**Background**

A rental firm hires welding equipment to fabrication shops. It wants a mobile welding column-and-boom manipulator, supplied with a tilting, turning work positioner. Every hire brings new operators, rough handling, weld spatter and grinding dust. The firm needs 120 sets a year.

**Goals**

- Powered torch travel of at least 1.2 m up and down and 1.3 m in and out, reaching 1.8 m from the column's centre.
- Speeds of at least 800 mm/min for lifting and 1,600 mm/min for the boom.
- 10 kg carried at the torch at any reach.
- Powered fine adjustment of ±25 mm in height and across. The torch's sag must stay within it.
- A work table at least 600 mm across that turns endlessly and tilts from level to upright.
- 100 kg of work on the table, besides the chuck, with its centre of gravity up to 200 mm above the table and 100 mm off its axis.
- A girth seam on 114 mm pipe at 400 mm/min.
- 300 A of weld current returned from the turning work.
- Every axis holds its position when power fails.

**Constraints**

- The manipulator rolls by hand into a transport frame with 1,000 x 800 mm clear at the floor and 2,600 mm headroom. Above the floor the frame is open at both ends.
- Neither machine weighs more than 300 kg.
- The manipulator must not tip on a 10° slope at any reach or load.
- The firm's 500 mm welding chucks must fit: 220 mm register, three M12 screws on a 370 mm circle.
- Supply is 230 V single phase from a 16 A socket. Electrics follow EN 60204-1, with an emergency stop on each machine and no restart by itself.
- Cables between the machines unplug for transport.
- The maker builds welded machinery. Two fitters assemble each set, and the volume doesn't support moulds or casting patterns.

The designer's answer:

### Ten kilograms at two metres

The worst case for the manipulator is the boom right out at the top of the lift. The boom with rails and rack is about 18 kg at 0.79 m from the mast, its head about 9 kg at 1.85 m, and the load 10 kg at 2.05 m. Together they make about 500 N m.

The worst case for the positioner is near upright. The work gives 981 N x 0.357 m = 350 N m about the tilt axis. Table and chuck add about 146 N m, gear and bearing about 25. The tilt therefore needs 520 N m. Turning the table needs 981 N x 0.1 m = 98 N m.

One joined frame would weigh about 480 kg even without ballast, so the set is two machines linked by floor cables.

### Choosing the layout

| Question | Chosen | Set aside, and why |
|---|---|---|
| Mast | Two columns, boom between them | One column of the same section leans twice as far and carries the boom off centre |
| Guides | Size 15 steel profile rails | Rollers on the aluminium leave it without the rails' stiffness |
| Lift drive | In the pedestal | On the head, 7 kg would sit at the top of a machine that is short of stability |
| Boom drive | Rack and worm | A belt stretches at slow weld travel and burns under spatter |
| Tilt drive | Pinion and toothed sector | 600 N m straight through a 25 mm reducer shaft is 196 MPa in shear; through 7:1 it is 28 |

### One profile for columns and boom

Three lengths of 1,950 mm per set, about 700 m a year, justify an extrusion die. The section is 100 mm wide and 66 mm high over its rails. Its channel hides the lift screw in the front column and the slides' cable in the boom. A steel tube could match its stiffness, but rail seats, slots and channel would have to be added.

The rails do much of the work. In vertical bending they raise the boom from 0.54 to 1.5 million mm⁴, counted as aluminium, provided rail and profile act as one. Hence a screw every 60 mm.

Boom runners stand 210 mm apart. Each bears 500 / 0.21 / 2 plus a quarter of the weight, about 1.3 kN. The eight lift runners, 110 mm apart, bear 500 / 0.11 / 4 = 1.1 kN along the boom, and about 0.2 kN across it because the screw is off centre. They are rated at 11.4 kN.

### Force needed, force available

| Axis | Needed | Rated | Drive |
|---|---|---|---|
| Lift | 76 kg, 750 N | 5 kN at 15 mm/s | 200 W, 10:1 worm, 25 x 5 ball screw |
| Boom | 63 N on a 10° slope, plus friction | 400 N at 31 mm/s | 40 W, 270:1, 45-tooth module 2 pinion |
| Trims | 220 N | 300 N at 4 mm/s | 0.6 N m motor, Tr12 x 3 |
| Tilt | 520 N m | 600 N m at 3.8°/s | 180 W, 300:1 worms, 7:1 gears |
| Table | 98 N m | 300 N m at 9°/s | 180 W, 300:1 worms, 6:1 gears |

A ball screw runs back under load, so the lift motor has a spring brake. Its 2 N m becomes 20 N m at the screw, against 0.6 N m from the load. A bronze safety nut rides below the ball nut. The other axes rely on worms or trapezoidal screws.

At 600 N m the sector's teeth carry 600 / 0.252 = 2.4 kN. Flank pressure is about 650 MPa before allowances. That governs the gears, so the small pinion is 42CrMo4 and the sector C45. It is above C45's endurance limit, so the flanks' life has to be worked out before release; if it is short, the sector needs a harder steel or a wider face.

Limit switches open 7 mm before the steel stops of lift and boom. Stopping from 31 mm/s in 0.2 s takes 3 mm.

### Carrying 300 A past a bearing

The table turns on one flat crossed roller bearing. A spindle on two spaced bearings would need a deep bored housing as well. Two 32 mm brushes press on a copper ring under the gear: 300 A over 16 cm² is 19 A/cm². The stub axles run in self-aligning bearings, which accept the cheeks' welding distortion.

### How the pieces are made

| Pieces | Material | Process, and what it asks |
|---|---|---|
| Deck, pedestal, foot, head, carriage, stands, cradle | S235; carriage floor S355 | Laser-cut and welded; guide and bearing faces milled after welding |
| Clamps, brackets | S235 | Laser and brake; room beside each bend for bolts |
| Ballast plates | S235 | Laser-cut from the deck's 12 mm plate |
| Cabinets, hoods, guards | DC01 | Laser and brake, louvred covers punched; pressed-in nuts for thin sheet |
| Columns, boom, guide blocks | 6063-T6 | Extruded; rail and runner seats milled |
| Slide bodies, saddles, torch block | 6061-T6 | Milled from bar; rod holes reamed in line |
| Housings, trunnions, axles | C45 | Turned |
| Sector, table gear | C45 | Laser blank, tempered so the cut edge can be machined, then hobbed |
| Insulator, brush holders | Phenolic | Turned |

Motors, reducers, ball screw, rails, bearings, castors, chuck, torch and switchgear are bought.

### Cables and strangers

A drag chain climbs the back column to the carriage. A hanging loop goes on to the boom's tail. The table motor's cable has a bight between the stands that pays out as the table comes level.

Power, motor, signal, switch, pendant and stop-loop plugs each have their own key. If the stop loop between the machines shared the limit switches' key, a swapped plug could bypass a stop button. Sockets of the same kind share a key, so each socket and its plug carry the same number.

Any of the three stop buttons drops the contactors of both machines. They stay out until the mains switch is turned to start, and a board stays dead until its toggles are off.

### Building and reaching it again

1. Weld, machine and paint the frames.
2. Bolt the ballast on the deck, hang the lift drive in the pedestal, bolt down the foot and clamp in the front column.
3. Lower in the carriage with the screw, then the boom under its roof.
4. Clamp in the back column with its blocks, then fit the head, slides and torch.
5. Build the cradle, hang it between its stands, then add table and chuck.
6. Fit the cabinets, lay the cables and close the covers.

With the ball screw raised 80 mm, the lift drive slides out of the open pedestal. Each brush comes out downward with its holder after two screws.

### Check against the brief

| Target | Verdict |
|---|---|
| Travel 1.2 and 1.3 m | Met: 1,336 and 1,486 mm between switches |
| Reach 1.8 m | Met: 2,046 mm |
| Lift 800, boom 1,600 mm/min | Met by rating: 900 and 1,860 |
| 10 kg at the torch | Met by drives and runners; stability on a slope is to be tested, below |
| Fine adjustment ±25 mm | Met: ±28 mm before the switches open |
| Sag within adjustment | To be tested: boom about 5 mm, mast lean about 3 mm |
| Table 600 mm, endless, level to upright | Met: 670 mm, no end stop or crossing cable, 0 to 90° |
| 100 kg of work | To be tested at the gear flanks once their life is worked out; the drives' ratings suffice |
| Pipe seam at 400 mm/min | Met: needs 1.1 rpm, has 1.5 with the motor at 100 Hz |
| 300 A return | To be tested; the bearing isn't insulated and may carry a share. If it does, bearing and pinion must be insulated from the cradle |
| Holding without power | Lift met by its brake, 20 N m against 0.6; the other axes to be tested under full load |
| Transport frame | Met: 945 x 720 mm at the floor with castors swung out, 2,286 mm high with the lift down and the hanging cables tied up; the boom projects above |
| 300 kg each | To be weighed: estimates 275 kg with the ballast, and 250 kg |
| No tipping at 10° | To be tested: about 13° by the sum below, with 10 kg at full reach and the front castors turned inward |
| Chuck fit | Met: 220 mm spigot, M12 on 370 mm |
| 230 V, 16 A | Met: 10 A breaker |
| EN 60204-1, stops, restart | Restart lockout and a stop on each machine and on the pendant provided; to be tested |
| Cables unplug | Met between the machines |
| Spatter, dust, rough handling | Not shown: the runners have wipers, but rails, rack, lift screw and torch slides need covers, and the louvred cabinets and the vented carriage box need filters or sealing |
| Two fitters, 120 sets a year | No moulds or patterns needed; assembly hours still to be worked out |

Tipping is why the trolley carries ballast. The worst case is 10 kg at full reach at the top of the lift, with the front castors turned inward, which brings the tipping line 38 mm nearer the mast. Without ballast, trolley and load would be 240 kg, with their centre of gravity 0.12 m behind that line and 1.01 m up. That is 29 / 242 = 0.12, or about 7°. Five plates bolted on the tail end of the deck add 45 kg, 0.7 m behind the line and 0.17 m up: (29 + 31) / (242 + 8) = 0.24, or about 13°. Sideways the estimate is about 14°, toward the tail about 19°.

A load limit by reach would save the plates, but new operators would overlook it. The tip test, with the front castors turned inward, sets the ballast's final weight.

The sag estimate assumes that the rail joints don't slip. Between the runners each rail screw has to pass about 1.2 kN, which friction under an M4 head may not hold. If none held, the boom would sag 5 x 1.5 / 0.54 = 14 mm. The mast's lean has to be worked out for that case too, or the rails pinned to their profiles.

Nothing but the operator keeps the boom off the positioner. Lifting and lowering therefore run only while the switch is held, and the lift drive trips above 2 kN. Boom travel has to run through a whole seam, so its switch stays on by itself and the operator must watch it. The pendant therefore has an emergency stop button at hand, with one contact for each machine's contactor. These take four cores of its cable, and the seven toggles 15: two each and a common feed. Its 19-pole plug is thus full. It shares its key with no other, so it can't be swapped with a drag-chain cable's. The collision hazard stays open: before release the boom needs a device that stops it on contact, which isn't in the model yet.

design.py (build123d, millimetres) builds the pieces and their assembly, and ends with product, the parts list, where each made piece names the folder of its shop programs. Its other words: bodies: what moves as one, the first standing still; joins: how the copies of a body hold; joints: a tree, each at 0 in the pose drawn; stops: copies that meet at the end of a range; couples: gears, screws, belts and cables; followers: pushed along until they touch; cables: drawn only; order: each copy with the way it comes from, and how far; show: about six seconds of the product at work; prop: only held or worked on; carries: the load of its use; yearly: how many are made in a year; spec: the ratings, loads, sizes and flows of such a product; drives: what moves each axis; tools: tool points with their payload. Part 1 of 5:

FILE: design.py
"""Mobile twin-column welding manipulator with its tilting positioner."""
import math
from collections import namedtuple

from build123d import *


X, Y, Z = Vector(1, 0, 0), Vector(0, 1, 0), Vector(0, 0, 1)
CUT = Mode.SUBTRACT
LOW = (Align.CENTER, Align.CENTER, Align.MIN)
PITCH = {3: 0.5, 4: 0.7, 5: 0.8, 6: 1, 8: 1.25, 10: 1.5, 12: 1.75, 16: 1.5}  # ISO 261 coarse; M16 is the fine thread of a panel socket
CLEAR = {3: 3.4, 4: 4.5, 5: 5.5, 6: 6.6, 8: 9, 10: 11, 12: 13.5}  # ISO 273 medium
LEAD_IN = 0.5  # chamfer on turned ends, shoulders and seats
SLIP = 0.04  # comes off a shaft or pilot in a machined bore
RECESS_PLAY = 0.2  # of a large ring or disc in a milled recess
TIGHT = 0.02  # a bearing's outer ring in its seat, against a shoulder
JOURNAL_PLAY = 0.01  # comes off a journal that slides through an inner ring (g6)
CLINCH = {3: (4.2, 6.3, 1.5), 4: (5.4, 7.9, 2)}  # self-clinching nuts: hole, body, height
CUT_PLAY = 0.4  # a laser-cut hole over what it centres
KEY_PLAY, KEY_GRIP = 0.3, 0.03  # over a key, and across its seat (P9)
BACKLASH = 0.1  # off each tooth
ROOT_CURVE = [(0, 0.35), (0.1, 0.7), (0.25, 0.87)]  # what the hob leaves under a small pinion's base circle: modules up, share of the gap

# Like holes: kind is drill, tap, ream, bore, lead (only the chamfer at a mouth), seat (flat counterbore) or sink (clearance hole with a countersink).
Holes = namedtuple("Holes", "kind d depth points along through", defaults=(-Z, True))
FITS = ("ream", "bore", "lead")  # these have a lead-in
# A strip bent along a path (the corners of its middle line in a plane), with its thickness, inside radius and width.
Fold = namedtuple("Fold", "plane path t r width")
# A turned piece: (diameter, from, to) along z, outside and inside.
Turned = namedtuple("Turned", "outside inside", defaults=([],))
Gear = namedtuple("Gear", "module teeth face")
# A pinion: its hub stands on the teeth; the key is to DIN 6885, (width, height, length).
Pinion = namedtuple("Pinion", "gear bore hub_d hub key")
# A worm reducer of the NMRV pattern: output on z, worm along x at y = -centres, input flange at +x.
Reducer = namedtuple("Reducer", "centres half belly width flange flange_d spigot circle bolt hub_d")


def grid(dx, dy, z, at=(0, 0)):
    return [(at[0] + i * dx / 2, at[1] + j * dy / 2, z) for i in ((-1, 1) if dx else (0,)) for j in ((-1, 1) if dy else (0,))]


def polar(r, angle):
    return r * math.cos(math.radians(angle)), r * math.sin(math.radians(angle))


def ring(circle, count, z, first=0, at=(0, 0)):
    return [(at[0] + x, at[1] + y, z) for x, y in (polar(circle / 2, first + 360 * k / count) for k in range(count))]


def row(pitch, count, middle=0):
    return [middle + pitch * (k - (count - 1) / 2) for k in range(count)]


def square(side, y):
    return [(x, y, z) for x, z, _ in grid(side, side, 0)]


def pitch_r(gear):
    return gear.module * gear.teeth / 2


# ---------------------------------------------------------------- sizes: bought drives and fittings
WORM_30 = Reducer(30, 40, 57, 56, 55, 80, 55, 65, 6, 25)  # NMRV 030, output 14
WORM_40 = Reducer(40, 50, 71, 74, 70, 90, 60, 75, 6, 30)  # NMRV 040, bore 18
WORM_63 = Reducer(63, 72, 102, 106, 95, 88, 80, 95, 8, 45)  # NMRV 063, output 25
SPIGOT_H = 3
STAGE_GAP = WORM_63.flange + SPIGOT_H + WORM_40.width / 2  # between the two cases of a double worm
AC_D, AC_L, AC_BOX, AC_BOX_TOP = 122, 190, 80, 104  # IEC 63 B14
DC_D, BOOM_MOTOR_L = 84, 131
LIFT_MOTOR_L, GEARHEAD, GEARHEAD_L, BRAKE_L = 170, 90, 42, 36
# A limit switch opens at 1 mm; a steel stop as high as SWITCH_H is met at 8 of its 10 mm
SWITCH_H, SWITCH_OPENS, SWITCH_PRESS, SWITCH_STROKE, SWITCH_EARS, SWITCH_FOOT = 45, 1, 8, 10, 34, 3
SWITCH_BODY, SWITCH_LEAD = (24, 12), 18
CASTOR_H, CASTOR_D, CASTOR_W, CASTOR_TRAIL, CASTOR_T = 128, 100, 32, 38, 3
CASTOR_PLATE, CASTOR_BOLTS, CASTOR_HUB = (100, 85), (80, 60), 44

# ---------------------------------------------------------------- sizes: guide profile of columns and boom
PROFILE_L, PROFILE_W, PROFILE_SIDE, PROFILE_R, PROFILE_WALL = 1950, 100, 42, 5, 4
CHANNEL_W, CHANNEL_FLOOR = 54, 17
SLOT_W, SLOT_LIP, SLOT_ROOM, SLOT_DEEP = 8, 4.5, 16, 13  # slot 8
# Profile rail and runner, size 15 to ISO 12090: 11.4 kN dynamic, 17 kN static. At full reach and load a runner of boom or lift bears 1.3 kN at most.
GUIDE_RAIL, GUIDE_X, HORN_H = 15, 38.5, 51
RUNNER_H, RUNNER_W, RUNNER_L, RUNNER_STEEL, RUNNER_GAP, RUNNER_SCREWS, RUNNER_TAP = 28, 34, 61.4, 39.4, 4.3, 26, 5
PROFILE_H, RUNNER_TOP = HORN_H + GUIDE_RAIL, HORN_H + RUNNER_H
SHOULDER_H, SEAT_STOCK = 2, 0.5  # a rail's seat and shoulder are milled
BACK_WALL = 8  # takes the rack's screws
SIDE_LINES = (15, 29)  # grooves along each side
GUIDE_SCREWS, GUIDE_SEAT = row(60, 33, PROFILE_L / 2), 5.3  # a screw in every hole, so that rails and profile bend as one
COLUMN_HOLES = [Holes("tap", 4, 7.5, [(side * GUIDE_X, HORN_H, z) for side in (1, -1) for z in GUIDE_SCREWS], -Y, False)]
BLOCK_L, BLOCK_BACK, BLOCK_FRONT, BLOCK_OUT, BLOCK_IN = 100, 8, 47, 50, 19  # about the middle of the runner's top
BLOCK_SPAN, BLOCK_SEAT, BLOCK_SCREWS = 66, 9, row(30, 3)
BLOCK_BOLT = BLOCK_SPAN - GUIDE_X
BLOCK_SHOULDER, RUNNER_SEAT = 5, 4.5
BLOCK_HOLES = [Holes("drill", CLEAR[6], BLOCK_FRONT + BLOCK_BACK, [(BLOCK_BOLT, -BLOCK_FRONT, z) for z in BLOCK_SCREWS], Y),
               Holes("seat", 11, BLOCK_SEAT, [(BLOCK_BOLT, -BLOCK_FRONT, z) for z in BLOCK_SCREWS], Y, False),
               Holes("drill", CLEAR[4], BLOCK_BACK, square(RUNNER_SCREWS, BLOCK_BACK), -Y), Holes("seat", 7.5, RUNNER_SEAT, square(RUNNER_SCREWS, BLOCK_BACK), -Y, False)]
GUIDE_H = RUNNER_TOP + BLOCK_BACK  # a column's back to the carriage

# ---------------------------------------------------------------- sizes: cabinets, carriage box, pendant
CAB_W, CAB_D, CAB_H, CAB_T, CAB_LIP, COVER_T = 160, 360, 400, 2, 38, 1.5
CAB_AT = (-247, -63)
CAB_OPEN, CAB_WALL, CAB_END = -CAB_W / 2 + COVER_T + CAB_T / 2, (CAB_W - CAB_T) / 2, (CAB_D - CAB_T) / 2
CAB_FOLD = Fold(Plane.XY.offset(CAB_H / 2), [(CAB_OPEN, CAB_LIP - CAB_D / 2), (CAB_OPEN, -CAB_END), (CAB_WALL, -CAB_END), (CAB_WALL, CAB_END),
                                             (CAB_OPEN, CAB_END), (CAB_OPEN, CAB_D / 2 - CAB_LIP)], CAB_T, 2, CAB_H - 2 * CAB_T)
MAINS_AT, STOP_AT, METER_AT, KNOB_AT = (-36, 338), (36, 338), (0, 268), (0, 132)  # across the front, and up
CAB_TOGGLES = [(-35, 193), (35, 193)]
MAINS_PLATE, MAINS_SCREWS, METER_CUT, STOP_HOLE = 48, [(-18, -18), (18, 18)], (76, 39), 22.5  # IEC 60947-5-1 hole for the stop
OUTLETS, OUTLET_IN, PLUG_OUT = [(x, z) for z in (50, 100, 150, 200, 250) for x in (-35, 35)], 12, 52  # M20 holes for sockets and glands
TROLLEY_OUTLETS = ["Power", "Motor", "Pendant", "Switch", "Switch", "Motor", "Signal", "Switch", "Stop"]
POSITIONER_OUTLETS = ["gland", "Motor", "Power", "Switch", "Switch", "Motor", "Stop"]
RESISTOR_AT, RESISTOR_SCREWS, RESISTOR_H = (0, -62), (100, 105), 20  # hangs on the four screws in the roof of the trolley's cabinet
COVER_SCREWS = [(y, z) for y in (-152, 152) for z in row(185, 3, CAB_H / 2)]
CAB_HOLES = [Holes("drill", CLINCH[4][0], CAB_T, [(COVER_T - CAB_W / 2, y, z) for y, z in COVER_SCREWS], X)]
CAB_FEET, CAB_POSTS = (100, 240), (240, 340)
LOUVRE, LOUVRE_PITCH, LOUVRES = (46, 8, 4), (155, 14.5), (2, 15)
CHASSIS, CHASSIS_T, CHASSIS_SCREWS, RAIL_W, RAIL_T = 276, 2, 250, 20, 6
DIN_AT, DIN_L, DIN_SCREWS = (-10, 80), 230, 214  # EN 60715 rail 35 x 7.5
DRIVE_SIZE, DRIVE_SCREWS, DRIVES_AT = (72, 128), 116, [(-84, -50), (-6, -50)]
BOARD, BOARD_T, BOARD_SCREWS, BOARD_AT, PILLAR_H = (120, 70), 1.6, (110, 60), (74, -50), 10
BOARD_TERMINALS = {"supply": (-40, -28), "commands": (-8, -28), "brake": (30, -28), "limits A": (-32, 28), "limits B": (-4, 28), "outputs": (28, 28)}
TERMINAL_UP = 10
EARTH_AT, LUG_L = (-102, 188), 20
CHASSIS_HOLES = [Holes("drill", CLINCH[4][0], CHASSIS_T, grid(DIN_SCREWS, 0, CHASSIS_T, DIN_AT) + [p for at in DRIVES_AT for p in grid(0, DRIVE_SCREWS, CHASSIS_T, at)]),
                 Holes("drill", CLINCH[3][0], CHASSIS_T, grid(*BOARD_SCREWS[::-1], CHASSIS_T, BOARD_AT))]
RAIL_HOLES = [Holes("tap", 4, RAIL_T, grid(CHASSIS_SCREWS, 0, RAIL_T))]
CASE_T, CASE_R, CASE_LIP = 1.5, 1, 16
BOX, BOX_AT, BOX_FEET, BOX_BOARD = (252, 86, 95), (-54, -53), [(-70, -22), (95, 0)], (5, 0)
BOX_SOCKETS, BOX_OUTLETS = [(-20, 28), (20, 28), (-20, 62), (20, 62)], ["Switch", "Switch", "Motor", "Signal"]
BOX_VENTS = row(12, 9, -40)
BOX_NOTCH, BOX_EARTH = (44, 62), (-100, 20)  # the hood lifts off the chain's cables
FAN, FAN_T, FAN_SCREWS = 60, 15, 50
PENDANT, PENDANT_AT, HANDLE_D, HANDLE_SPAN, HANDLE_OUT, HANDLE_R = (160, 100, 72), (-408, -262), 6, 110, 25, 10
PENDANT_TOGGLES = [(x, y) for x in (-54, -6, 22) for y in (-24, 24)] + [(-30, 0)]
PENDANT_STOP = (47, 0)


def base_fold(size):
    x, top, low = (size[0] - CASE_T) / 2, size[2] - 1.5 * CASE_T, CASE_T / 2
    return Fold(Plane.XZ, [(CASE_LIP - x, top), (-x, top), (-x, low), (x, low), (x, top), (x - CASE_LIP, top)], CASE_T, CASE_R, size[1] - 2 * (CASE_T + CASE_R))


def hood_fold(size):
    y, top = (size[1] - CASE_T) / 2, size[2] - CASE_T / 2
    return Fold(Plane.YZ, [(y, 0.5), (y, top), (-y, top), (-y, 0.5)], CASE_T, CASE_R, size[0])


def case_screws(size, below=0):
    return grid(size[0] - 20, size[1] - 22, size[2] - below)


BOX_HOLES = [Holes("drill", CLINCH[3][0], CASE_T, grid(*BOARD_SCREWS, CASE_T, BOX_BOARD)), Holes("drill", CLINCH[3][0], CASE_T, case_screws(BOX, CASE_T)),
             Holes("drill", CLINCH[3][0], CASE_T, [(-BOX[0] / 2, y, BOX[2] / 2 + z) for y, z, _ in grid(FAN_SCREWS, FAN_SCREWS, 0)], X)]
PENDANT_HOLES = [Holes("drill", CLINCH[3][0], CASE_T, case_screws(PENDANT, CASE_T))]

# ---------------------------------------------------------------- sizes: trolley and mast
DECK, DECK_T = (900, 600), 12
DECK_TOP = CASTOR_H + DECK_T
CASTORS = grid(770, 500, CASTOR_H)
LASHING = (450, 540)
# Against tipping under 10 kg at full reach: plates of the deck's thickness at its tail end, 45 kg in all
BALLAST, BALLAST_PLATES, BALLAST_AT, BALLAST_SCREWS = (190, 500), 5, (353, 0), (110, 380)
DECK_HOLES = [Holes("tap", 8, DECK_T, [p for at in CASTORS for p in grid(*CASTOR_BOLTS, DECK_T, at)] + grid(*BALLAST_SCREWS, DECK_T, BALLAST_AT)),
              Holes("tap", 6, DECK_T, grid(*CAB_FEET, DECK_T, CAB_AT))]
PEDESTAL, PEDESTAL_H, PLATE_T = (240, 540), 150, 10
PEDESTAL_TOP = DECK_TOP + PEDESTAL_H
MAST_Y = 185  # the columns' backs
GAP_Y = MAST_Y - PROFILE_H
SCREW_AT = (0, -133)  # in the front column's channel
HOUSING_D, HOUSING_CIRCLE, HOUSING_FLANGE, HOUSING_L, SPACER_H = 52, 66, 8, 45, 10
# The lift drive hangs on four screws that a key reaches through the foot. With the ball screw raised 80, it slides out of the pedestal
HANGER, HANGER_AT, HANGER_SCREWS = (170, 100), (0, -125), (144, 54)
HANGER_HOLES = [Holes("tap", 8, PLATE_T, grid(*HANGER_SCREWS, PLATE_T, HANGER_AT)), Holes("sink", 6, PLATE_T, ring(WORM_40.circle, 4, PLATE_T, 45, SCREW_AT))]
FOOT, FOOT_BOLTS = (200, 400), [(160, 360), (160, 150)]
PEDESTAL_HOLES = [Holes("tap", 10, DECK_T, [p for size in FOOT_BOLTS for p in grid(*size, DECK_T)]),
                  Holes("sink", 8, DECK_T, grid(*HANGER_SCREWS, DECK_T, HANGER_AT))]
MAST_Z = PEDESTAL_TOP + PLATE_T
MAST_TOP = MAST_Z + PROFILE_L
CLAMP_W, CLAMP_T, FOOT_CLAMP_H, HEAD_CLAMP_H, CLAMP_BOLT = 170, 5, 190, 40, 72
CLAMP_DRAW = 0.5  # left under a clamp's flanges, so that it presses the rails on their plate
FOOT_SLOT_BOLTS, FOOT_FLANGE_BOLTS = row(75, 3, FOOT_CLAMP_H / 2), row(45, 3, 62.5)
UPRIGHT_H, SHELF_W, LUG_W, HEAD_WINDOW = 125, 130, 50, (110, 176)
CABLE_WINDOW = (50, 50)
SHELF_TOP = MAST_Z + UPRIGHT_H + PLATE_T
STRIKER, STRIKER_AT = (60, 95), (-62, 75)  # behind the carriage box
STOP_W = 40  # a stop block is welded on the shelf, and one into the corner of head plate and lug
LOW_SWITCH, LOW_STOP, TOP_SWITCH, TOP_STOP = (-48, -55), (0, -85), (-73, STRIKER_AT[1]), (-50, GAP_Y - PLATE_T - STOP_W / 2)
CHAIN_W, CHAIN_CHEEK, CHAIN_T, CHAIN_LINK, CHAIN_Y, CHAIN_R = 38, 2, 16, 25, 135, 55
CHAIN_FOOT, CHAIN_STAND = (22, 34), 100
STANDING_LINKS, BEND_LINKS, FALLING_LINKS = 54, 7, 19
CHAIN_TOP = SHELF_TOP + STANDING_LINKS * CHAIN_LINK  # where the bend begins
CHAIN_CABLE, CHAIN_LANES, LOOP_CABLE, TORCH_CABLE = 10, row(11.2, 3), 11, 12
SHELF_HOLES = [Holes("tap", 4, PLATE_T, grid(0, SWITCH_EARS, PLATE_T, LOW_SWITCH) + grid(CHAIN_FOOT[0], 0, PLATE_T, (0, CHAIN_Y - CHAIN_FOOT[1])))]
UPRIGHT_HOLES = [Holes("drill", CLEAR[8], PLATE_T, [(side * CLAMP_BOLT, z - UPRIGHT_H / 2, PLATE_T) for side in (-1, 1) for z in FOOT_FLANGE_BOLTS])]
LUG_X = (CLAMP_W - LUG_W) / 2
LUG_HOLES = [Holes("drill", CLEAR[8], PLATE_T, [(CLAMP_BOLT - LUG_X, 0, PLATE_T)])]
HEAD_HOLES = [Holes("tap", 6, PLATE_T, ring(HOUSING_CIRCLE, 4, PLATE_T, 45, SCREW_AT)),
              Holes("tap", 4, PLATE_T, grid(0, SWITCH_EARS, PLATE_T, TOP_SWITCH))]


def clamp_fold(height, reach=PROFILE_H - CLAMP_DRAW):
    x, back, front = (PROFILE_W + CLAMP_T) / 2 + 0.3, -CLAMP_T / 2, reach - CLAMP_T / 2
    return Fold(Plane.XY.offset(height / 2), [(-CLAMP_W / 2, front), (-x, front), (-x, back), (x, back), (x, front), (CLAMP_W / 2, front)], CLAMP_T, PROFILE_R, height)


def clamp_holes(heights, reach=PROFILE_H - CLAMP_DRAW):
    return [Holes("drill", CLEAR[8], CLAMP_T, [(side * CLAMP_BOLT, reach, z) for side in (-1, 1) for z in heights], -Y)]


SCREW_D, SCREW_LEAD, JOURNAL_D, DRIVE_END_D, LIFT_KEY, END_TAP = 25, 5, 20, 18, (6, 6, 40), 14  # ball screw
NUT_D, NUT_L, NUT_FLANGE, NUT_FLATS, NUT_T, NUT_CIRCLE, SAFETY_T = 40, 40, 62, 48, 10, 51, 20
NUT_BOLTS = [polar(NUT_CIRCLE / 2, angle) for angle in (45, 90, 135, 225, 270, 315)]
B6004, B32904, B6005, B608 = (20, 42, 12), (20, 37, 12), (25, 47, 12), (8, 22, 7)  # bearings: bore, outside, width
LOWER_HOUSING = Turned([(90, 0, SPACER_H), (HOUSING_D, SPACER_H, 25)], [(WORM_40.spigot, 0, 4), (36, 4, 10), (B6004[1] - TIGHT, 10, 25)])
UPPER_HOUSING = Turned([(HOUSING_D, 0, HOUSING_L), (80, HOUSING_L, HOUSING_L + HOUSING_FLANGE)], [(B6004[1] - TIGHT, 0, 12), (33, 12, 41), (B32904[1] - TIGHT, 41, 53)])
SCREW_FLOAT = 1  # the screw hangs from the head, and floats in its lower bearing
LIFT_FACE = PEDESTAL_TOP - DECK_T - PLATE_T - SPACER_H
LIFT_Z = LIFT_FACE - WORM_40.width / 2
SCREW_END = LIFT_Z - WORM_40.width / 2 - SPIGOT_H - SCREW_FLOAT  # its key goes in last, from below, through a hole in the deck
SCREW_FOOT, SCREW_HEAD = LIFT_FACE + LOWER_HOUSING.inside[2][1] + SCREW_FLOAT + B6004[2], MAST_TOP + PLATE_T - HOUSING_L  # its two shoulders
SCREW_NUTS, ROUND_NUT_T = MAST_TOP + PLATE_T + HOUSING_FLANGE, 8

# ---------------------------------------------------------------- sizes: carriage and boom
CARRIAGE_Z, CARRIAGE_L, CARRIAGE_H, CARRIAGE_T = 930, 280, 280, 12
CARRIAGE_W = 2 * (MAST_Y - GUIDE_H)
FLOOR_TOP, ROOF_TOP, SIDE_H = CARRIAGE_Z + CARRIAGE_T, CARRIAGE_Z + CARRIAGE_H, CARRIAGE_H - 2 * CARRIAGE_T
LIFT_BLOCKS, BOOM_RUNNERS, ROOF_SCREWS = row(110, 2), row(210, 2), row(80, 4)
BOOM_TIP = -780
BOOM_TAIL, BOOM_Z = BOOM_TIP + PROFILE_L, ROOF_TOP - CARRIAGE_T - RUNNER_TOP
BOOM_PINION = Pinion(Gear(2, 45, 20), 14, 34, 12, (5, 5, 25))
RACK, RACK_H, RACK_Y, RACK_AHEAD = Gear(2, 247, 16), 14, 38, 86  # teeth ahead of the pinion
RACK_PITCH = math.pi * RACK.module
RACK_L = RACK.teeth * RACK_PITCH
PINION_X, PINION_Z = -30, BOOM_Z - RACK_H + RACK.module - pitch_r(BOOM_PINION.gear)
RACK_X = PINION_X - (RACK_AHEAD + 0.5) * RACK_PITCH
RACK_SCREWS = row(33 * RACK_PITCH, 8, RACK_L / 2)
RACK_SEAT = 10
RACK_HOLES = [Holes("drill", CLEAR[5], RACK_H, [(x, 0, RACK_H) for x in RACK_SCREWS]), Holes("seat", 9.5, RACK_SEAT, [(x, 0, RACK_H) for x in RACK_SCREWS], -Z, False)]
BOOM_HOLES = COLUMN_HOLES + [Holes("tap", 5, BACK_WALL, [(RACK_Y, 0, RACK_X + x - BOOM_TIP) for x in RACK_SCREWS], Y)]
BOOM_SEAT = WORM_30.width / 2 + SPIGOT_H + 1  # the shoulder under the pinion
BOOM_DRIVE_Y = RACK_Y - BOOM_PINION.gear.face / 2 - BOOM_SEAT
SHIM_T = 1  # under the boom drive: a thicker or thinner one sets the rack's mesh
ANGLE_T, ANGLE_BOLTS, ANGLE_AXIS = 6, grid(56, 0, 6, (0, -36)), PINION_Z - FLOOR_TOP - SHIM_T
ANGLE_FOLD = Fold(Plane.YZ, [(-52, ANGLE_T / 2), (-ANGLE_T / 2, ANGLE_T / 2), (-ANGLE_T / 2, ANGLE_AXIS + 40)], ANGLE_T, 8, 84)
ANGLE_HOLES = [Holes("drill", CLEAR[6], ANGLE_T, [(x, 0, ANGLE_AXIS + z) for x, z, _ in ring(WORM_30.circle, 4, 0, 45)], -Y)]
FLOOR_HOLES = [Holes("tap", 5, CARRIAGE_T, [(x, SCREW_AT[1] + y, CARRIAGE_T) for x, y in NUT_BOLTS]),
               Holes("tap", 8, CARRIAGE_T, [(PINION_X + x, BOOM_DRIVE_Y - WORM_30.width / 2 + y, CARRIAGE_T) for x, y, _ in ANGLE_BOLTS])]
LAND_X, LAND_W, LAND_DEEP = 55, 80, 2  # milled under the blocks after welding
EDGE_STOCK, ROOF_STOCK = 1, 3  # milled off the sides' top edges and the roof's underside after welding
ROOF_W, ROOF_R = CARRIAGE_W + 2 * LAND_DEEP, 5
HOLDING_HOLES = [Holes("drill", CLEAR[8], PLATE_T + LAND_DEEP, grid(0, 160, PLATE_T))]  # behind the column
SIDE_HOLES = [Holes("tap", 6, PLATE_T, [(side * BLOCK_SPAN, at + z, PLATE_T) for side in (-1, 1) for at in LIFT_BLOCKS for z in BLOCK_SCREWS]),
              Holes("tap", 5, 12, [(x, SIDE_H / 2, PLATE_T / 2) for x in ROOF_SCREWS], -Y, False)]
END_SWITCH_Y, END_STOP_Y, END_STOP_W = -36, 38, 24  # a horn at each end of the roof stops the boom
CHAIN_END_Y = CHAIN_Y - 2 * CHAIN_R
ROOF_SEAT = 5.5
ROOF_BOLTS = [(x, side * (CARRIAGE_W - PLATE_T) / 2, CARRIAGE_T) for side in (-1, 1) for x in ROOF_SCREWS]
RUNNER_BOLTS = [p for side in (-1, 1) for x in BOOM_RUNNERS for p in grid(RUNNER_SCREWS, RUNNER_SCREWS, CARRIAGE_T, (x, side * GUIDE_X))]
ROOF_HOLES = [Holes("drill", CLEAR[5], CARRIAGE_T, ROOF_BOLTS), Holes("seat", 9.5, ROOF_SEAT, ROOF_BOLTS, -Z, False),
              Holes("drill", CLEAR[4], CARRIAGE_T, RUNNER_BOLTS), Holes("seat", 7.5, RUNNER_SEAT, RUNNER_BOLTS, -Z, False),
              Holes("tap", 4, CARRIAGE_T, [(BOX_AT[0] + x, BOX_AT[1] + y, CARRIAGE_T) for x, y in BOX_FEET] + grid(CHAIN_FOOT[0], 0, CARRIAGE_T, (0, CHAIN_END_Y + CHAIN_FOOT[1])))]
ROOF_END_HOLES = [Holes("tap", 4, 9, grid(0, SWITCH_EARS, CARRIAGE_T / 2, (end * CARRIAGE_L / 2, END_SWITCH_Y)), X * -end, False) for end in (-1, 1)]
SLEEVE_L, SLEEVE_T, SLEEVE_BOLTS, END_T = 75, 4, row(40, 2), 8
SLEEVE_Y = (PROFILE_W + SLEEVE_T) / 2 + 0.2
SLEEVE_FOLD = Fold(Plane.YZ, [(-SLEEVE_Y, PROFILE_SIDE), (-SLEEVE_Y, -SLEEVE_T / 2), (SLEEVE_Y, -SLEEVE_T / 2), (SLEEVE_Y, PROFILE_SIDE)], SLEEVE_T, PROFILE_R, SLEEVE_L)
END_W, TAIL_H, TAIL_NOTCH, TIP_H = PROFILE_W + 2 * SLEEVE_T, 102, (26, 38), 67
TAIL_CABLES = [(0, 28, LOOP_CABLE), (0, 10, TORCH_CABLE)]  # across, down from the top, diameter
NOSE_L, NOSE_OUT, FACE_H, LEADS_UP, TIP_CAP_T = 140, 60, 70, CHANNEL_FLOOR + 12, 12
NOSE_Z = BOOM_Z + PROFILE_H + TIP_CAP_T
TIP_BOLTS = [SLEEVE_L / 2 + x for x in SLEEVE_BOLTS]
TIP_FOLD, TIP_CLAMP_HOLES = clamp_fold(SLEEVE_L, PROFILE_SIDE), clamp_holes(TIP_BOLTS, PROFILE_SIDE)
TIP_CAP_HOLES = [Holes("drill", CLEAR[8], TIP_CAP_T, [(x, side * CLAMP_BOLT, TIP_CAP_T) for side in (-1, 1) for x in SLEEVE_BOLTS])]
TIP_SPACER_L, SPACER_D = PROFILE_H - PROFILE_SIDE - CLAMP_DRAW, 14
TIP_SOCKETS, ELBOW_UP, ELBOW_OUT = 26, 24, 26  # M12 sockets (IEC 61076-2-101) and angled plugs for the slides' leads
TIP_HOLES = [Holes("tap", 16, END_T, grid(TIP_SOCKETS, 0, END_T, (0, CLAMP_T + LEADS_UP)))]

# ---------------------------------------------------------------- sizes: torch slides (x across, y off the back, z along the stroke) and torch
SLIDE_W, SLIDE_H, SLIDE_L, SLIDE_FLOOR, SLIDE_WALL, SLIDE_AXIS, TRIM = 70, 40, 150, 8, 12, 22, 30
SLIDE_END, SLIDE_SQUARE, SLIDE_SEAT, SLIDE_STOP, CROSS_SET = SLIDE_L / 2, 36, 5, 11.5, -25
SADDLE_L, SADDLE_LOW, SADDLE_TOP = 52, 10, 42
ROD_D, ROD_X, ROD_PLAY = 12, 25, 0.3  # h6 rods in H7 holes
SLIDE_ROD = Turned([(ROD_D, ROD_PLAY - SLIDE_END, SLIDE_END - ROD_PLAY)])
# A flanged PTFE-lined bush at each end of the saddle: raising 10 kg at the torch takes about 220 N
BUSH_D, BUSH_L, BUSH_FLANGE, BUSH_WALL, BUSH_GRIP = 14, 12, 20, 1, 0.04
# A magnet under the saddle opens a reed switch in the floor 2 mm before each stop
REED_D, REED_L, MAGNET_D, MAGNET_H, GLUE_GAP = 4, 25, 6, 3, 0.1
REEDS, MAGNET_AT = [(SLIDE_W / 2, SLIDE_FLOOR / 2, end * (TRIM + 3)) for end in (-1, 1)], [(14, SADDLE_LOW, 0)]
LEAD_D, LEAD, LEAD_NUT_D, LEAD_NUT_T, LEAD_NUT_SCREWS, LEAD_END_D = 12, 3, 16, 3, 22, 8  # Tr12 x 3
MOUNT_W, MOUNT_L, END_SCREWS, END_COVER_T = 58, 30, (44, 26), 4
TRIM_MOTOR_D, TRIM_MOTOR_L, TRIM_PILOT, TRIM_CIRCLE = 36, 56, 22, 28
COUPLING, COUPLING_SCREWS = Turned([(16, 0, 26)], [(LEAD_END_D, 0, 26)]), (6, 20)
COUPLING_HOLES = [Holes("tap", 4, 5, [(0, 8, z) for z in COUPLING_SCREWS], -Y)]
AXIS_AT = (0, SLIDE_AXIS)
SLIDE_HOLES = [Holes("drill", CLEAR[5], SLIDE_FLOOR, square(SLIDE_SQUARE, SLIDE_FLOOR), -Y), Holes("seat", 9.5, SLIDE_SEAT, square(SLIDE_SQUARE, SLIDE_FLOOR), -Y, False),
               *[Holes("drill", 18, SLIDE_WALL, [(*AXIS_AT, end * SLIDE_END)], Z * -end) for end in (-1, 1)],
               *[Holes("tap", 4, SLIDE_WALL, grid(*END_SCREWS, end * SLIDE_END, AXIS_AT)[upper::2], Z * -end, upper) for end in (-1, 1) for upper in (False, True)],
               Holes("bore", B608[1], B608[2], [(*AXIS_AT, -SLIDE_END)], Z, False)]
ROD_HOLES = [Holes("ream", ROD_D, SLIDE_L, grid(2 * ROD_X, 0, SLIDE_END, AXIS_AT)), Holes("drill", REED_D + GLUE_GAP, REED_L, REEDS, -X, False)]
SADDLE_HOLES = [Holes("ream", BUSH_D, SADDLE_L, grid(2 * ROD_X, 0, SADDLE_L / 2, AXIS_AT)), Holes("lead", BUSH_D, LEAD_IN, grid(2 * ROD_X, 0, -SADDLE_L / 2, AXIS_AT), Z),
                Holes("ream", LEAD_NUT_D, SADDLE_L, [(*AXIS_AT, SADDLE_L / 2)]), Holes("tap", 3, 8, grid(LEAD_NUT_SCREWS, 0, SADDLE_L / 2, AXIS_AT), -Z, False),
                Holes("tap", 5, 8.5, square(SLIDE_SQUARE, SADDLE_TOP), -Y, False), Holes("drill", MAGNET_D + GLUE_GAP, MAGNET_H, MAGNET_AT, Y, False)]
MOUNT_SEAT = 19
MOUNT_HOLES = [Holes("drill", 18, MOUNT_L, [(*AXIS_AT, MOUNT_L)]), Holes("bore", TRIM_PILOT, 2.5, [(*AXIS_AT, MOUNT_L)], -Z, False),
               Holes("drill", CLEAR[4], MOUNT_L, grid(*END_SCREWS, MOUNT_L, AXIS_AT)), Holes("drill", CLEAR[3], MOUNT_L - MOUNT_SEAT, ring(TRIM_CIRCLE, 4, MOUNT_L, 45, AXIS_AT)),
               Holes("seat", 6, MOUNT_SEAT, ring(TRIM_CIRCLE, 4, 0, 45, AXIS_AT), Z, False), Holes("drill", 6, 12, [(0, SLIDE_H, 1 + z) for z in COUPLING_SCREWS], -Y)]
SLIDE_X, SLIDE_Z = BOOM_TIP - NOSE_OUT, NOSE_Z - FACE_H / 2
FACE_HOLES = [Holes("tap", 5, END_T, grid(SLIDE_SQUARE, SLIDE_SQUARE, END_T))]
HOLDER, HOLDER_T, HOLDER_SEAT = (56, 70), 34, 6
INSULATOR_L, INSULATOR_D, STEM_D, STEM_OUT = 52, 30, 14, 24
INSULATOR_IN, FLAT_L, FLAT_X = 24, 12, 13.5  # the insulator goes into its block at full diameter, with a flat for the set screw
STEM_ROOT, STEM_TIP, ROOT_PIN, TIP_PIN = (12, 24), (10, 18), 4, 3  # the stem's two ends, each with a cross pin
HOLDER_HOLES = [Holes("bore", INSULATOR_D, INSULATOR_IN, [(0, 0, HOLDER_T)], -Z, False), Holes("drill", CLEAR[5], HOLDER_T, grid(SLIDE_SQUARE, SLIDE_SQUARE, HOLDER_T)),
                Holes("seat", 9.5, HOLDER_SEAT, grid(SLIDE_SQUARE, SLIDE_SQUARE, HOLDER_T), -Z, False),
                Holes("tap", 6, (HOLDER[0] - INSULATOR_D) / 2 + 1, [(-HOLDER[0] / 2, 0, HOLDER_T - INSULATOR_IN / 2)], X)]
INSULATOR = Turned([(INSULATOR_D - SLIP, -INSULATOR_IN, INSULATOR_L)], [(STEM_ROOT[0], -INSULATOR_IN, INSULATOR_L)])
INSULATOR_HOLES = [Holes("drill", ROOT_PIN, INSULATOR_D, [(-INSULATOR_D / 2, 0, INSULATOR_L - STEM_ROOT[1] / 2)], X)]
STEM = Turned([(STEM_ROOT[0] - SLIP, -STEM_ROOT[1], 0), (STEM_D, 0, STEM_OUT), (STEM_TIP[0] - SLIP, STEM_OUT, STEM_OUT + STEM_TIP[1])])
STEM_HOLES = [Holes("drill", ROOT_PIN, STEM_ROOT[0], [(-STEM_ROOT[0] / 2, 0, -STEM_ROOT[1] / 2)], X),
              Holes("drill", TIP_PIN, STEM_TIP[0], [(0, -STEM_TIP[0] / 2, STEM_OUT + STEM_TIP[1] / 2)], Y)]
TORCH_D, TORCH_UP, TORCH_DOWN, NECK_L, NOZZLE_L = 26, 102, 57, 85, 45
COLLAR_D, COLLAR_T, COLLAR_BACK, COLLAR_LUG, COLLAR_W, COLLAR_SLIT = 36, 15, 34, 30, 16, 3
PINCH_X = 6 - COLLAR_LUG
COLLAR_BORE = [Holes("bore", TORCH_D, COLLAR_T, [(0, 0, COLLAR_T)])]
COLLAR_HOLES = [Holes("ream", STEM_TIP[0], COLLAR_BACK - TORCH_D / 2 + 2, [(COLLAR_BACK, 0, COLLAR_T / 2)], -X),
                Holes("drill", CLEAR[5], (COLLAR_W - COLLAR_SLIT) / 2, [(PINCH_X, -COLLAR_W / 2, COLLAR_T / 2)], Y),
                Holes("tap", 5, (COLLAR_W - COLLAR_SLIT) / 2, [(PINCH_X, COLLAR_W / 2, COLLAR_T / 2)], -Y),
                Holes("drill", TIP_PIN, COLLAR_W, [(COLLAR_BACK - STEM_TIP[1] / 2, COLLAR_W / 2, COLLAR_T / 2)], -Y)]

# ---------------------------------------------------------------- sizes: positioner frame (x from the tilt axis)
PIVOT_X, PIVOT_Z, TILT = -1204, 577, 36
LEG, LEG_L, LEG_X, LEG_Y, TUBE_WALL, TUBE_R = 60, 760, -56, 245, 3, 4
PAD, STAND_T = (95, 56), 8
ANCHOR_IN = 28  # a hole for an M12 floor anchor in both ends of each leg
LEG_HOLES = [Holes("drill", CLEAR[12], TUBE_WALL, grid(LEG_L - 2 * ANCHOR_IN, 0, -LEG / 2), Z)]
LEG_TOP = STAND_T + LEG
CROSS, CROSS_X, CROSS_L = 50, (178, -345), 2 * LEG_Y - LEG
VENT_HOLES = [Holes("drill", 5, TUBE_WALL, [(0, 0, -CROSS / 2)], Z)]
STAND_Y, STAND_TOP, STAND_FRONT, STAND_NOSE, STAND_CHIN = 270, 650, 22, 77, 500
STAND_BACK = [(-150, STAND_TOP), (-280, 605), (-345, LEG_TOP)]
STAND_FACE = [(STAND_FRONT, LEG_TOP), (STAND_FRONT, STAND_CHIN - STAND_NOSE + STAND_FRONT), (STAND_NOSE, STAND_CHIN), (STAND_NOSE, STAND_TOP)]
BAND_T, BAND_W, TIE_W, GUSSET, SLING_HOLE = 4, 42, 45, (58, 105), (-97, 592, 35)
UCF_SIDE, UCF_BOLTS, UCF_FLANGE, UCF_H, UCF_BORE, UCF_RING = 117, 92, 16, 34, 35, (1.5, 44.4)  # UCF207; the play of its bolts sets the tilt gears' mesh
TILT_PINION, SECTOR, SECTOR_SPAN, PINION_ANGLE = Pinion(Gear(4, 18, 26), 25, 48, 15, (8, 7, 32)), Gear(4, 126, 20), (-4, 38), 225
TILT_AT = Vector(*polar(pitch_r(SECTOR) + pitch_r(TILT_PINION.gear), PINION_ANGLE)) + Vector(0, PIVOT_Z)
CAB2_X, CAB2_Z, POST_D, POST_L = -161, 130, 25, 25
FAR_STAND_HOLES = [Holes("drill", CLEAR[12], STAND_T, grid(UCF_BOLTS, UCF_BOLTS, STAND_T, (0, PIVOT_Z)))]
NEAR_STAND_HOLES = FAR_STAND_HOLES + [Holes("tap", 8, STAND_T, grid(*CAB_POSTS, STAND_T, (CAB2_X, CAB2_Z + CAB_H / 2))),
                                      Holes("drill", CLEAR[8], STAND_T, ring(WORM_63.circle, 4, STAND_T, 45, tuple(TILT_AT)))]
POST_HOLES = [Holes("drill", CLEAR[8], POST_L, [(0, 0, POST_L)])]
GUARD_T, GUARD_H, GUARD_SIDE, GUARD_BACK, GUARD_MOUTH, GUARD_LIP = 2, 50, 57, -45, 34, 16  # over the tilt pinion, x toward the sector
PINION_GUARD = Fold(Plane.XY.offset(GUARD_H / 2 + 1), [(GUARD_MOUTH, GUARD_SIDE), (GUARD_BACK, GUARD_SIDE), (GUARD_BACK, -GUARD_SIDE), (GUARD_MOUTH, -GUARD_SIDE)], GUARD_T, 2, GUARD_H - 2)
GUARD_LID = Fold(Plane.XZ, [(GUARD_BACK - GUARD_T / 2, GUARD_H + GUARD_T / 2), (-GUARD_BACK, GUARD_H + GUARD_T / 2), (-GUARD_BACK, GUARD_H - GUARD_LIP)], GUARD_T, 2, 2 * GUARD_SIDE + GUARD_T)
TAB, TAB_SWITCH = (56, 87), 34.5  # carries a tilt switch
TAB_HOLES = [Holes("tap", 4, STAND_T, grid(SWITCH_EARS, 0, STAND_T, (0, -TAB_SWITCH)))]
STOP_DEEP = 80  # a plate on edge beside each tab stops the cheek


def beside(path, by):
    """The path moved to its left."""
    ways = [(Vector(b) - Vector(a)).normalized() for a, b in zip(path, path[1:])]
    lefts = [Z.cross(w) for w in (ways[0], *ways, ways[-1])]
    return [tuple(Vector(p) + (a + b) * by / (1 + a.dot(b)))[:2] for p, a, b in zip(path, lefts, lefts[1:])]


FRONT_BAND = Fold(Plane.XY, beside(STAND_FACE, BAND_T / 2), BAND_T, 5, BAND_W)
BACK_BAND = Fold(Plane.XY, beside([(STAND_NOSE - BAND_T, STAND_TOP), *STAND_BACK[:2], (STAND_BACK[2][0], LEG_TOP + 0.5)], BAND_T / 2), BAND_T, 5, BAND_W)

# ---------------------------------------------------------------- sizes: cradle and table (from the tilt axis, z along the table's axis)
CRADLE_BACK, CRADLE_FRONT, CRADLE_Y, CRADLE_LOW, CRADLE_UNDER, CRADLE_T, LOBE_R = -172, 272, 190, -10, 65, 12, 60
CRADLE_TOP, CRADLE_IN = CRADLE_UNDER + CRADLE_T, CRADLE_Y - CRADLE_T
TRUNNION_T, TRUNNION_L, TRUNNION_D, TRUNNION_PILOT, TRUNNION_CIRCLE, AXLE_L = 30, 68, 55, 50, 80, 167
TRUNNION_Y = CRADLE_IN - TRUNNION_T
PIN_D, PIN_L = 10, 60  # two spring pins in H12 holes take the tilting torque from the sector to the cheek
TRUNNION = Turned([(TRUNNION_PILOT - SLIP, -8, 0), (104, 0, TRUNNION_T), (TRUNNION_D - SLIP, TRUNNION_T, TRUNNION_L)], [(30, -8, 0), (UCF_BORE, 0, TRUNNION_L)])
TILT_AXLE = Turned([(UCF_BORE - SLIP, 0, AXLE_L)])  # a stub on each side: the self-aligning bearings take up what welding pulls the cheeks
TRUNNION_HOLES = [Holes("drill", CLEAR[10], TRUNNION_T, ring(TRUNNION_CIRCLE, 6, 0), Z), Holes("drill", PIN_D, TRUNNION_T, ring(TRUNNION_CIRCLE, 2, 0, 90), Z),
                  Holes("tap", 8, (TRUNNION_D - UCF_BORE) / 2 + 1, [(TRUNNION_D / 2, 0, TRUNNION_L - 12)], -X)]
CHEEK_HOLES = [Holes("tap", 10, CRADLE_T, ring(TRUNNION_CIRCLE, 6, CRADLE_T)), Holes("drill", PIN_D, CRADLE_T, ring(TRUNNION_CIRCLE, 2, CRADLE_T, 90)),
               Holes("bore", TRUNNION_D, CRADLE_T, [(0, 0, CRADLE_T)])]
SECTOR_HUB, SECTOR_WINDOWS = 58, [polar(160, angle) for angle in (238, 274, 310)]
SECTOR_HOLES = [Holes("drill", CLEAR[10], SECTOR.face, ring(TRUNNION_CIRCLE, 6, SECTOR.face)), Holes("drill", PIN_D, SECTOR.face, ring(TRUNNION_CIRCLE, 2, SECTOR.face, 90)),
                Holes("bore", TRUNNION_PILOT, SECTOR.face, [(0, 0, SECTOR.face)])]
TABLE_AT, TABLE_D, TABLE_T, TABLE_TURN = (-40, 0), 670, 20, -15
TABLE_SLOTS, TABLE_SLOT, TABLE_LINES, LINE_DEEP = 6, (172, 322, 15), (270, 290, 310), 1
T_NUT_ROOM = (23, 9)  # under each slot, so that DIN 508 M12 nuts pass over pinion and guard
# Crossed roller bearing; its recess and the neck's bore are cut in one set-up, and so fix the table gears' mesh
SLEW_D, SLEW_RACE, SLEW_BORE, SLEW_H, SLEW_ROLLER, SLEW_OUTER, SLEW_INNER, SLEW_SCREWS, SLEW_SEAT, SLEW_STEP = 210, 147.5, 90, 25, 10, 187, 112, 12, 8.6, 5.5
SLEW_LAND, SLEW_SUNK, NIPPLE_WAY = SLEW_D + RECESS_PLAY, 3, Vector(*polar(1, -75))
NIPPLE_AT = tuple(NIPPLE_WAY * SLEW_D / 2 + Z * SLEW_H / 2)
SLEW_LEAD = [Holes("lead", SLEW_LAND, LEAD_IN, [(*TABLE_AT, CRADLE_T)])]
DISC_PLATE, SPACER_PLATE = 25, 6  # table and gear are faced on both sides, and the two spacers ground, from these plates
TABLE_GEAR, TABLE_PINION = Gear(3, 108, 22), Pinion(Gear(3, 18, 24), 25, 44, 14, (8, 7, 32))
GEAR_Z = CRADLE_TOP - SLEW_SUNK + SLEW_H + SLEW_STEP
GEAR_TOP = GEAR_Z + TABLE_GEAR.face
TABLE_Z = GEAR_TOP + SLEW_STEP
TABLE_FACE = TABLE_Z + TABLE_T
TURN_AT = (TABLE_AT[0] + pitch_r(TABLE_GEAR) + pitch_r(TABLE_PINION.gear), 0)
# Half of the table's guard. Its lid covers pinion and teeth under the table's slots; with two bolts out, it slides off sideways
TABLE_GUARD = Fold(Plane.XY, [(235, 0.5), (235, 58), (70, 171), (-70, 171), (-171, 70), (-171, 0.5)], GUARD_T, 2, TABLE_Z - CRADLE_TOP - 4)
GEAR_LID_R, GUARD_FOOT, GUARD_FOOT_T = 140, 24, 4


def guard_foot(wall, share):
    """The middle of a foot that stands outside one of the guard's walls, and that wall's direction."""
    a, b = (Vector(p) for p in TABLE_GUARD.path[wall:wall + 2])
    way = (b - a).normalized()
    return Vector(TABLE_AT) + a + (b - a) * share - Z.cross(way) * (GUARD_T + GUARD_FOOT) / 2, way


GUARD_FEET = {side: [[(v.X, side * v.Y) for v in guard_foot(*where)] for where in ((1, 0.5), (3, 0.2))] for side in (1, -1)}
NECK_H, NECK_PILOT = 45, 60
DRIVE_NECK = Turned([(114, 0, NECK_H), (NECK_PILOT - SLIP, NECK_H, NECK_H + 8)], [(WORM_63.spigot, 0, 4), (41, 4, NECK_H - 4), (B6005[1] - TIGHT, NECK_H - 4, NECK_H + 8)])
NECK_HOLES = [Holes("drill", CLEAR[8], NECK_H, ring(WORM_63.circle, 4, 0, 45), Z)]
TURN_Z = CRADLE_UNDER - NECK_H - WORM_63.width / 2
TURN_SHAFT = GEAR_TOP - 1 - TURN_Z
TILT_Y = STAND_T + WORM_63.width / 2 - STAND_Y
TILT_SEAT = -TRUNNION_Y + (SECTOR.face - TILT_PINION.gear.face) / 2 - TILT_Y
LOWER_HOUSING_HOLES = [Holes("drill", CLEAR[6], SPACER_H, ring(WORM_40.circle, 4, 0, 45), Z)]
UPPER_HOUSING_HOLES = [Holes("drill", CLEAR[6], HOUSING_FLANGE, ring(HOUSING_CIRCLE, 4, HOUSING_L + HOUSING_FLANGE, 45))]
TABLE_BORE, HUB_BORE, HUB_SHOULDER = 85, 60, TABLE_GEAR.face + 4
TABLE_HUB = Turned([(SLEW_BORE - SLIP, -20, 0), (SLEW_BORE + 0.09, 0, HUB_SHOULDER), (TABLE_BORE - SLIP, HUB_SHOULDER, 38)], [(HUB_BORE, -20, 38)])
RETURN_D, RETURN_BORE, RETURN_T, RETURN_CIRCLE, BRUSH_D, BRUSH_L = 308, 214, 5, 231, 32, 25  # 19 A/cm2 at 300 A
BRUSHES = [(TABLE_AT[0] + x, y) for x, y in (polar(137, 126), polar(137, -126))]
BRUSH_BODY, BRUSH_FLANGE, BRUSH_FLOOR, BRUSH_SCREWS = 42, 6, -19, 54  # a holder comes out downward with its brush
BRUSH_UNDER = -CRADLE_T - BRUSH_FLANGE
BRUSH_HOLDER = Turned([(BRUSH_BODY, -25, BRUSH_UNDER), (66, BRUSH_UNDER, -CRADLE_T), (BRUSH_BODY, -CRADLE_T, 17)], [(14, -25, BRUSH_FLOOR), (BRUSH_D, BRUSH_FLOOR, 17)])
BRUSH_HOLES = [Holes("drill", CLEAR[5], BRUSH_FLANGE, grid(BRUSH_SCREWS, 0, BRUSH_UNDER), Z)]
SPRING_D, SPRING_WIRE, SPRING_FREE = 24, 2, 27
SPRING_L = GEAR_Z - RETURN_T - BRUSH_L - CRADLE_TOP - BRUSH_FLOOR
SOCKET_D = 24  # weld return socket 50-70
BONDING_AT = (252, -172)  # a bright bolt on the cradle's corner
CRADLE_HOLES = [Holes("tap", 8, CRADLE_T, ring(SLEW_OUTER, SLEW_SCREWS, CRADLE_T, 0, TABLE_AT) + [(*BONDING_AT, CRADLE_T)]),
                Holes("drill", CLEAR[8], CRADLE_T, ring(WORM_63.circle, 4, CRADLE_T, 45, TURN_AT)),
                Holes("tap", 5, CRADLE_T, [p for at in BRUSHES for p in grid(BRUSH_SCREWS, 0, CRADLE_T, at)]),
                Holes("tap", 6, CRADLE_T, [(*at, CRADLE_T) for feet in GUARD_FEET.values() for at, _ in feet]), Holes("bore", NECK_PILOT, CRADLE_T, [(*TURN_AT, CRADLE_T)])]
KEY_HOLES = 4  # through table and gear, for a key to the bearing's outer screws
GEAR_HOLES = [Holes("drill", CLEAR[8], TABLE_GEAR.face, ring(SLEW_INNER, SLEW_SCREWS, 0, TABLE_TURN), Z),
              Holes("drill", CLEAR[8], TABLE_GEAR.face, ring(SLEW_OUTER, KEY_HOLES, 0), Z),
              Holes("tap", 4, 9, ring(RETURN_CIRCLE, 6, 0), Z, False), Holes("bore", SLEW_BORE, TABLE_GEAR.face, [(0, 0, 0)], Z)]
RETURN_HOLES = [Holes("drill", CLEAR[4], RETURN_T, ring(RETURN_CIRCLE, 6, RETURN_T))]
CHUCK_D, CHUCK_BORE, CHUCK_BACK, CHUCK_H, CHUCK_FACE_T, CHUCK_CIRCLE, CHUCK_SEAT = 500, 210, (420, 24), 50, 8, 370, 13
# A disc centres the chuck: it lies in a recess of the table and in one of the chuck's back, and lifts out to leave the face flat
REGISTER_D, REGISTER_H, TABLE_RECESS, SPIGOT_T = 220, 7, 3.5, 10
RECESS_Z = TABLE_T - TABLE_RECESS
RECESS_LEAD = [Holes("lead", REGISTER_D, LEAD_IN, [(0, 0, TABLE_T)])]

SPIGOT_HOLES = [Holes("tap", 8, SPIGOT_T, ring(150, 3, SPIGOT_T))]  # for jacking screws
EYE_AT = polar(322, 258)  # a bright screw plugs the thread for a lifting eye
TABLE_HOLES = [Holes("drill", CLEAR[8], TABLE_T, ring(SLEW_INNER, SLEW_SCREWS, TABLE_T)), Holes("drill", CLEAR[8], TABLE_T, ring(SLEW_OUTER, KEY_HOLES, TABLE_T, -TABLE_TURN)),
               Holes("tap", 12, TABLE_T, ring(CHUCK_CIRCLE, 3, TABLE_T, -TABLE_TURN)), Holes("tap", 10, TABLE_T, [(*EYE_AT, TABLE_T)]),
               Holes("seat", 14, SLEW_SEAT, ring(SLEW_INNER, SLEW_SCREWS, RECESS_Z), -Z, False), Holes("bore", TABLE_BORE, RECESS_Z, [(0, 0, RECESS_Z)])]
JAW_W, JAW_GUIDE, JAW_STEPS = 24, 62, [(105, 52), (160, 33), (235, 14)]
WORK_D, WORK_WALL, WORK_L, WORK_UP = 114, 8, 160, 70

# ---------------------------------------------------------------- ranges, from stop to stop: a switch opens 7 mm before each
LIFT_RANGE = [SHELF_TOP + SWITCH_H - CARRIAGE_Z, MAST_TOP - SWITCH_H - ROOF_TOP - STRIKER[1]]
BOOM_RANGE = [CARRIAGE_L / 2 + SWITCH_H - BOOM_TAIL, -CARRIAGE_L / 2 - SWITCH_H - SLIDE_X - NOSE_L]
TILT_STOPS = [CRADLE_BACK + PLATE_T / 2 + 1, CRADLE_FRONT - PLATE_T / 2 - 1]  # along the cheek's lower edge
TILT_SWITCHES = [x - math.copysign(PLATE_T + TAB[0], x) / 2 for x in TILT_STOPS]
# The tilt's switches open with the table level and upright.
TILT_RANGE = [round(angle - TILT + math.degrees((SWITCH_PRESS - SWITCH_OPENS) / x), 1) for angle, x in zip((0, 90), TILT_SWITCHES)]


# ================================================================ features that many pieces share
def frame(origin, z=Z, x=None):
    return Plane(origin=origin, x_dir=x, z_dir=z).location


def block(width, depth, z0, z1, at=(0, 0), mode=Mode.ADD):
    with Locations((*at, z0)):
        Box(width, depth, z1 - z0, align=LOW, mode=mode)


def rod(d, z0, z1, at=(0, 0), mode=Mode.ADD):
    with Locations((*at, z0)):
        Cylinder(d / 2, z1 - z0, align=LOW, mode=mode)


def slab(width, depth, radius, z0, z1, at=(0, 0), mode=Mode.ADD, plane=Plane.XY):
    with BuildSketch(plane.offset(z0)) as outline:
        with Locations(at):
            RectangleRounded(width, depth, radius)
    extrude(outline.sketch, z1 - z0, dir=plane.z_dir, mode=mode)


def prism(corners, z0, z1, mode=Mode.ADD, plane=Plane.XY):
    with BuildSketch(plane.offset(z0)) as outline:
        Polygon(*corners, align=None)
    extrude(outline.sketch, z1 - z0, dir=plane.z_dir, mode=mode)


def hexagon(flats, z0, z1, mode=Mode.ADD):
    prism([polar(flats / math.sqrt(3), 60 * k) for k in range(6)], z0, z1, mode)


def spin(corners, mode=Mode.ADD):
    with BuildSketch(Plane.XZ) as half:
        Polygon(*corners, align=None)
    revolve(half.sketch, Axis.Z, mode=mode)


def contour(steps, way):
    """(radius, z) along the steps of a turned piece, with a lead-in at each exposed corner; way is 1 outside and -1 inside."""
    points = []
    for k, (d, z0, z1) in enumerate(steps):
        proud = [not 0 <= n < len(steps) or (d - steps[n][0]) * way > 4 * LEAD_IN for n in (k - 1, k + 1)]
        points += [(d / 2 - way * LEAD_IN, z0), (d / 2, z0 + LEAD_IN)] if proud[0] else [(d / 2, z0)]
        points += [(d / 2, z1 - LEAD_IN), (d / 2 - way * LEAD_IN, z1)] if proud[1] else [(d / 2, z1)]
    return points


def turn(piece):
    inside = contour(piece.inside, -1) or [(0, piece.outside[0][1]), (0, piece.outside[-1][2])]
    spin(contour(piece.outside, 1) + inside[::-1])


def fold(strip):
    left, right = beside(strip.path, strip.t / 2), beside(strip.path, -strip.t / 2)
    with BuildSketch(strip.plane) as section:
        Polygon(*right, *left[::-1], align=None)
        for k in range(1, len(strip.path) - 1):
            a, b, c = (Vector(p) for p in strip.path[k - 1:k + 2])
            inner, outer = (left[k], right[k]) if (b - a).cross(c - b).Z > 0 else (right[k], left[k])
            fillet(section.vertices().sort_by_distance((*inner, 0))[0], strip.r)
            fillet(section.vertices().sort_by_distance((*outer, 0))[0], strip.r + strip.t)
    extrude(section.sketch, strip.width / 2, both=True)


def pilot_depth(holes):
    """How far a blind hole is drilled at full diameter."""
    return holes.depth + (2 * PITCH[holes.d] if holes.kind == "tap" else 0)


def drill(*sets):
    for holes in sets:
        with Locations(*[frame(p, holes.along) for p in holes.points]):
            rod(CLEAR[holes.d] if holes.kind == "sink" else holes.d, -0.5, holes.depth, mode=CUT)
            if holes.kind == "sink":  # ISO 10642
                Cone(1.12 * holes.d, 0, 1.12 * holes.d, align=LOW, mode=CUT)
            if holes.kind in FITS:
                Cone(holes.d / 2 + LEAD_IN, holes.d / 2, LEAD_IN, align=LOW, mode=CUT)
            if holes.kind in ("tap", "drill") and not holes.through:
                core = holes.d - (PITCH[holes.d] if holes.kind == "tap" else 0)
                rod(core, 0, pilot_depth(holes), mode=CUT)
                with Locations((0, 0, pilot_depth(holes))):
                    Cone(core / 2, 0, 0.3 * core, align=LOW, mode=CUT)


def pierce(d, depth, points, along=-Z):
    drill(Holes("drill", d, depth, points, along))


def hob(gear, first=0, gaps=None):
    """Involute gaps of 20 degrees; first is the angle of gap 0."""
    r, pressure = pitch_r(gear), math.radians(20)
    base, root, tip = r * math.cos(pressure), r - 1.25 * gear.module, r + 1.1 * gear.module
    flank = []
    for k in range(6):
        radius = max(base, root) + (tip - max(base, root)) * (k / 5) ** 1.5
        roll = math.acos(base / radius)
        half = (math.pi * gear.module / 2 + BACKLASH) / (2 * r) + math.tan(roll) - roll - math.tan(pressure) + pressure
        flank.append((radius, math.degrees(half)))
    with BuildSketch() as gap:
        with BuildLine():
            for side in (1, -1):
                Spline(*[polar(radius, side * angle) for radius, angle in flank])
                if root < base:
                    Spline(*[polar(root + up * gear.module, side * share * flank[0][1]) for up, share in ROOT_CURVE], polar(base, side * flank[0][1]))
            floor = flank[0][1] * (ROOT_CURVE[0][1] if root < base else 1)
            Line(polar(root, floor), polar(root, -floor))
            Polyline(polar(tip, flank[-1][1]), (tip + gear.module, 0), polar(tip, -flank[-1][1]))
        make_face()
    cutter = extrude(gap.sketch, gear.face, dir=Z, mode=Mode.PRIVATE)
    with Locations(*[Rot(0, 0, first + 360 * k / gear.teeth) for k in gaps or range(gear.teeth)]):
        add(cutter, mode=CUT)


def key_floor(d, key):
    return d / 2 - round(0.6 * key[1])


def key_top(d, key):
    return key_floor(d, key) + key[1]


def keyseat(d, key, middle):
    """On the +x side of a shaft along z."""
    with BuildSketch(Plane.YZ.offset(key_floor(d, key))) as seat:
        with Locations((0, middle)):
            SlotOverall(key[2], key[0] - KEY_GRIP, rotation=90)
    extrude(seat.sketch, key[1], dir=X, mode=CUT)


def keyway(d, key, z0, z1):
    top = key_top(d, key) + KEY_PLAY
    block(top, key[0], z0, z1, (top / 2, 0), CUT)


# ================================================================ trolley and mast
def make_deck():
    with BuildPart() as deck:
        slab(*DECK, 3, 0, DECK_T)
        pierce(12, DECK_T, grid(*LASHING, DECK_T))
        rod(32, 0, DECK_T, SCREW_AT, CUT)  # for the ball screw's key and end screw
        drill(*DECK_HOLES)
    return deck.part


def make_ballast_plate():
    with BuildPart() as plate:
        slab(*BALLAST, 3, 0, DECK_T)
        pierce(CLEAR[8], DECK_T, grid(*BALLAST_SCREWS, DECK_T))
    return plate.part


def make_pedestal_wall():
    with BuildPart() as wall:
        block(PEDESTAL[1], PEDESTAL_H - DECK_T, 0, PLATE_T)
    return wall.part
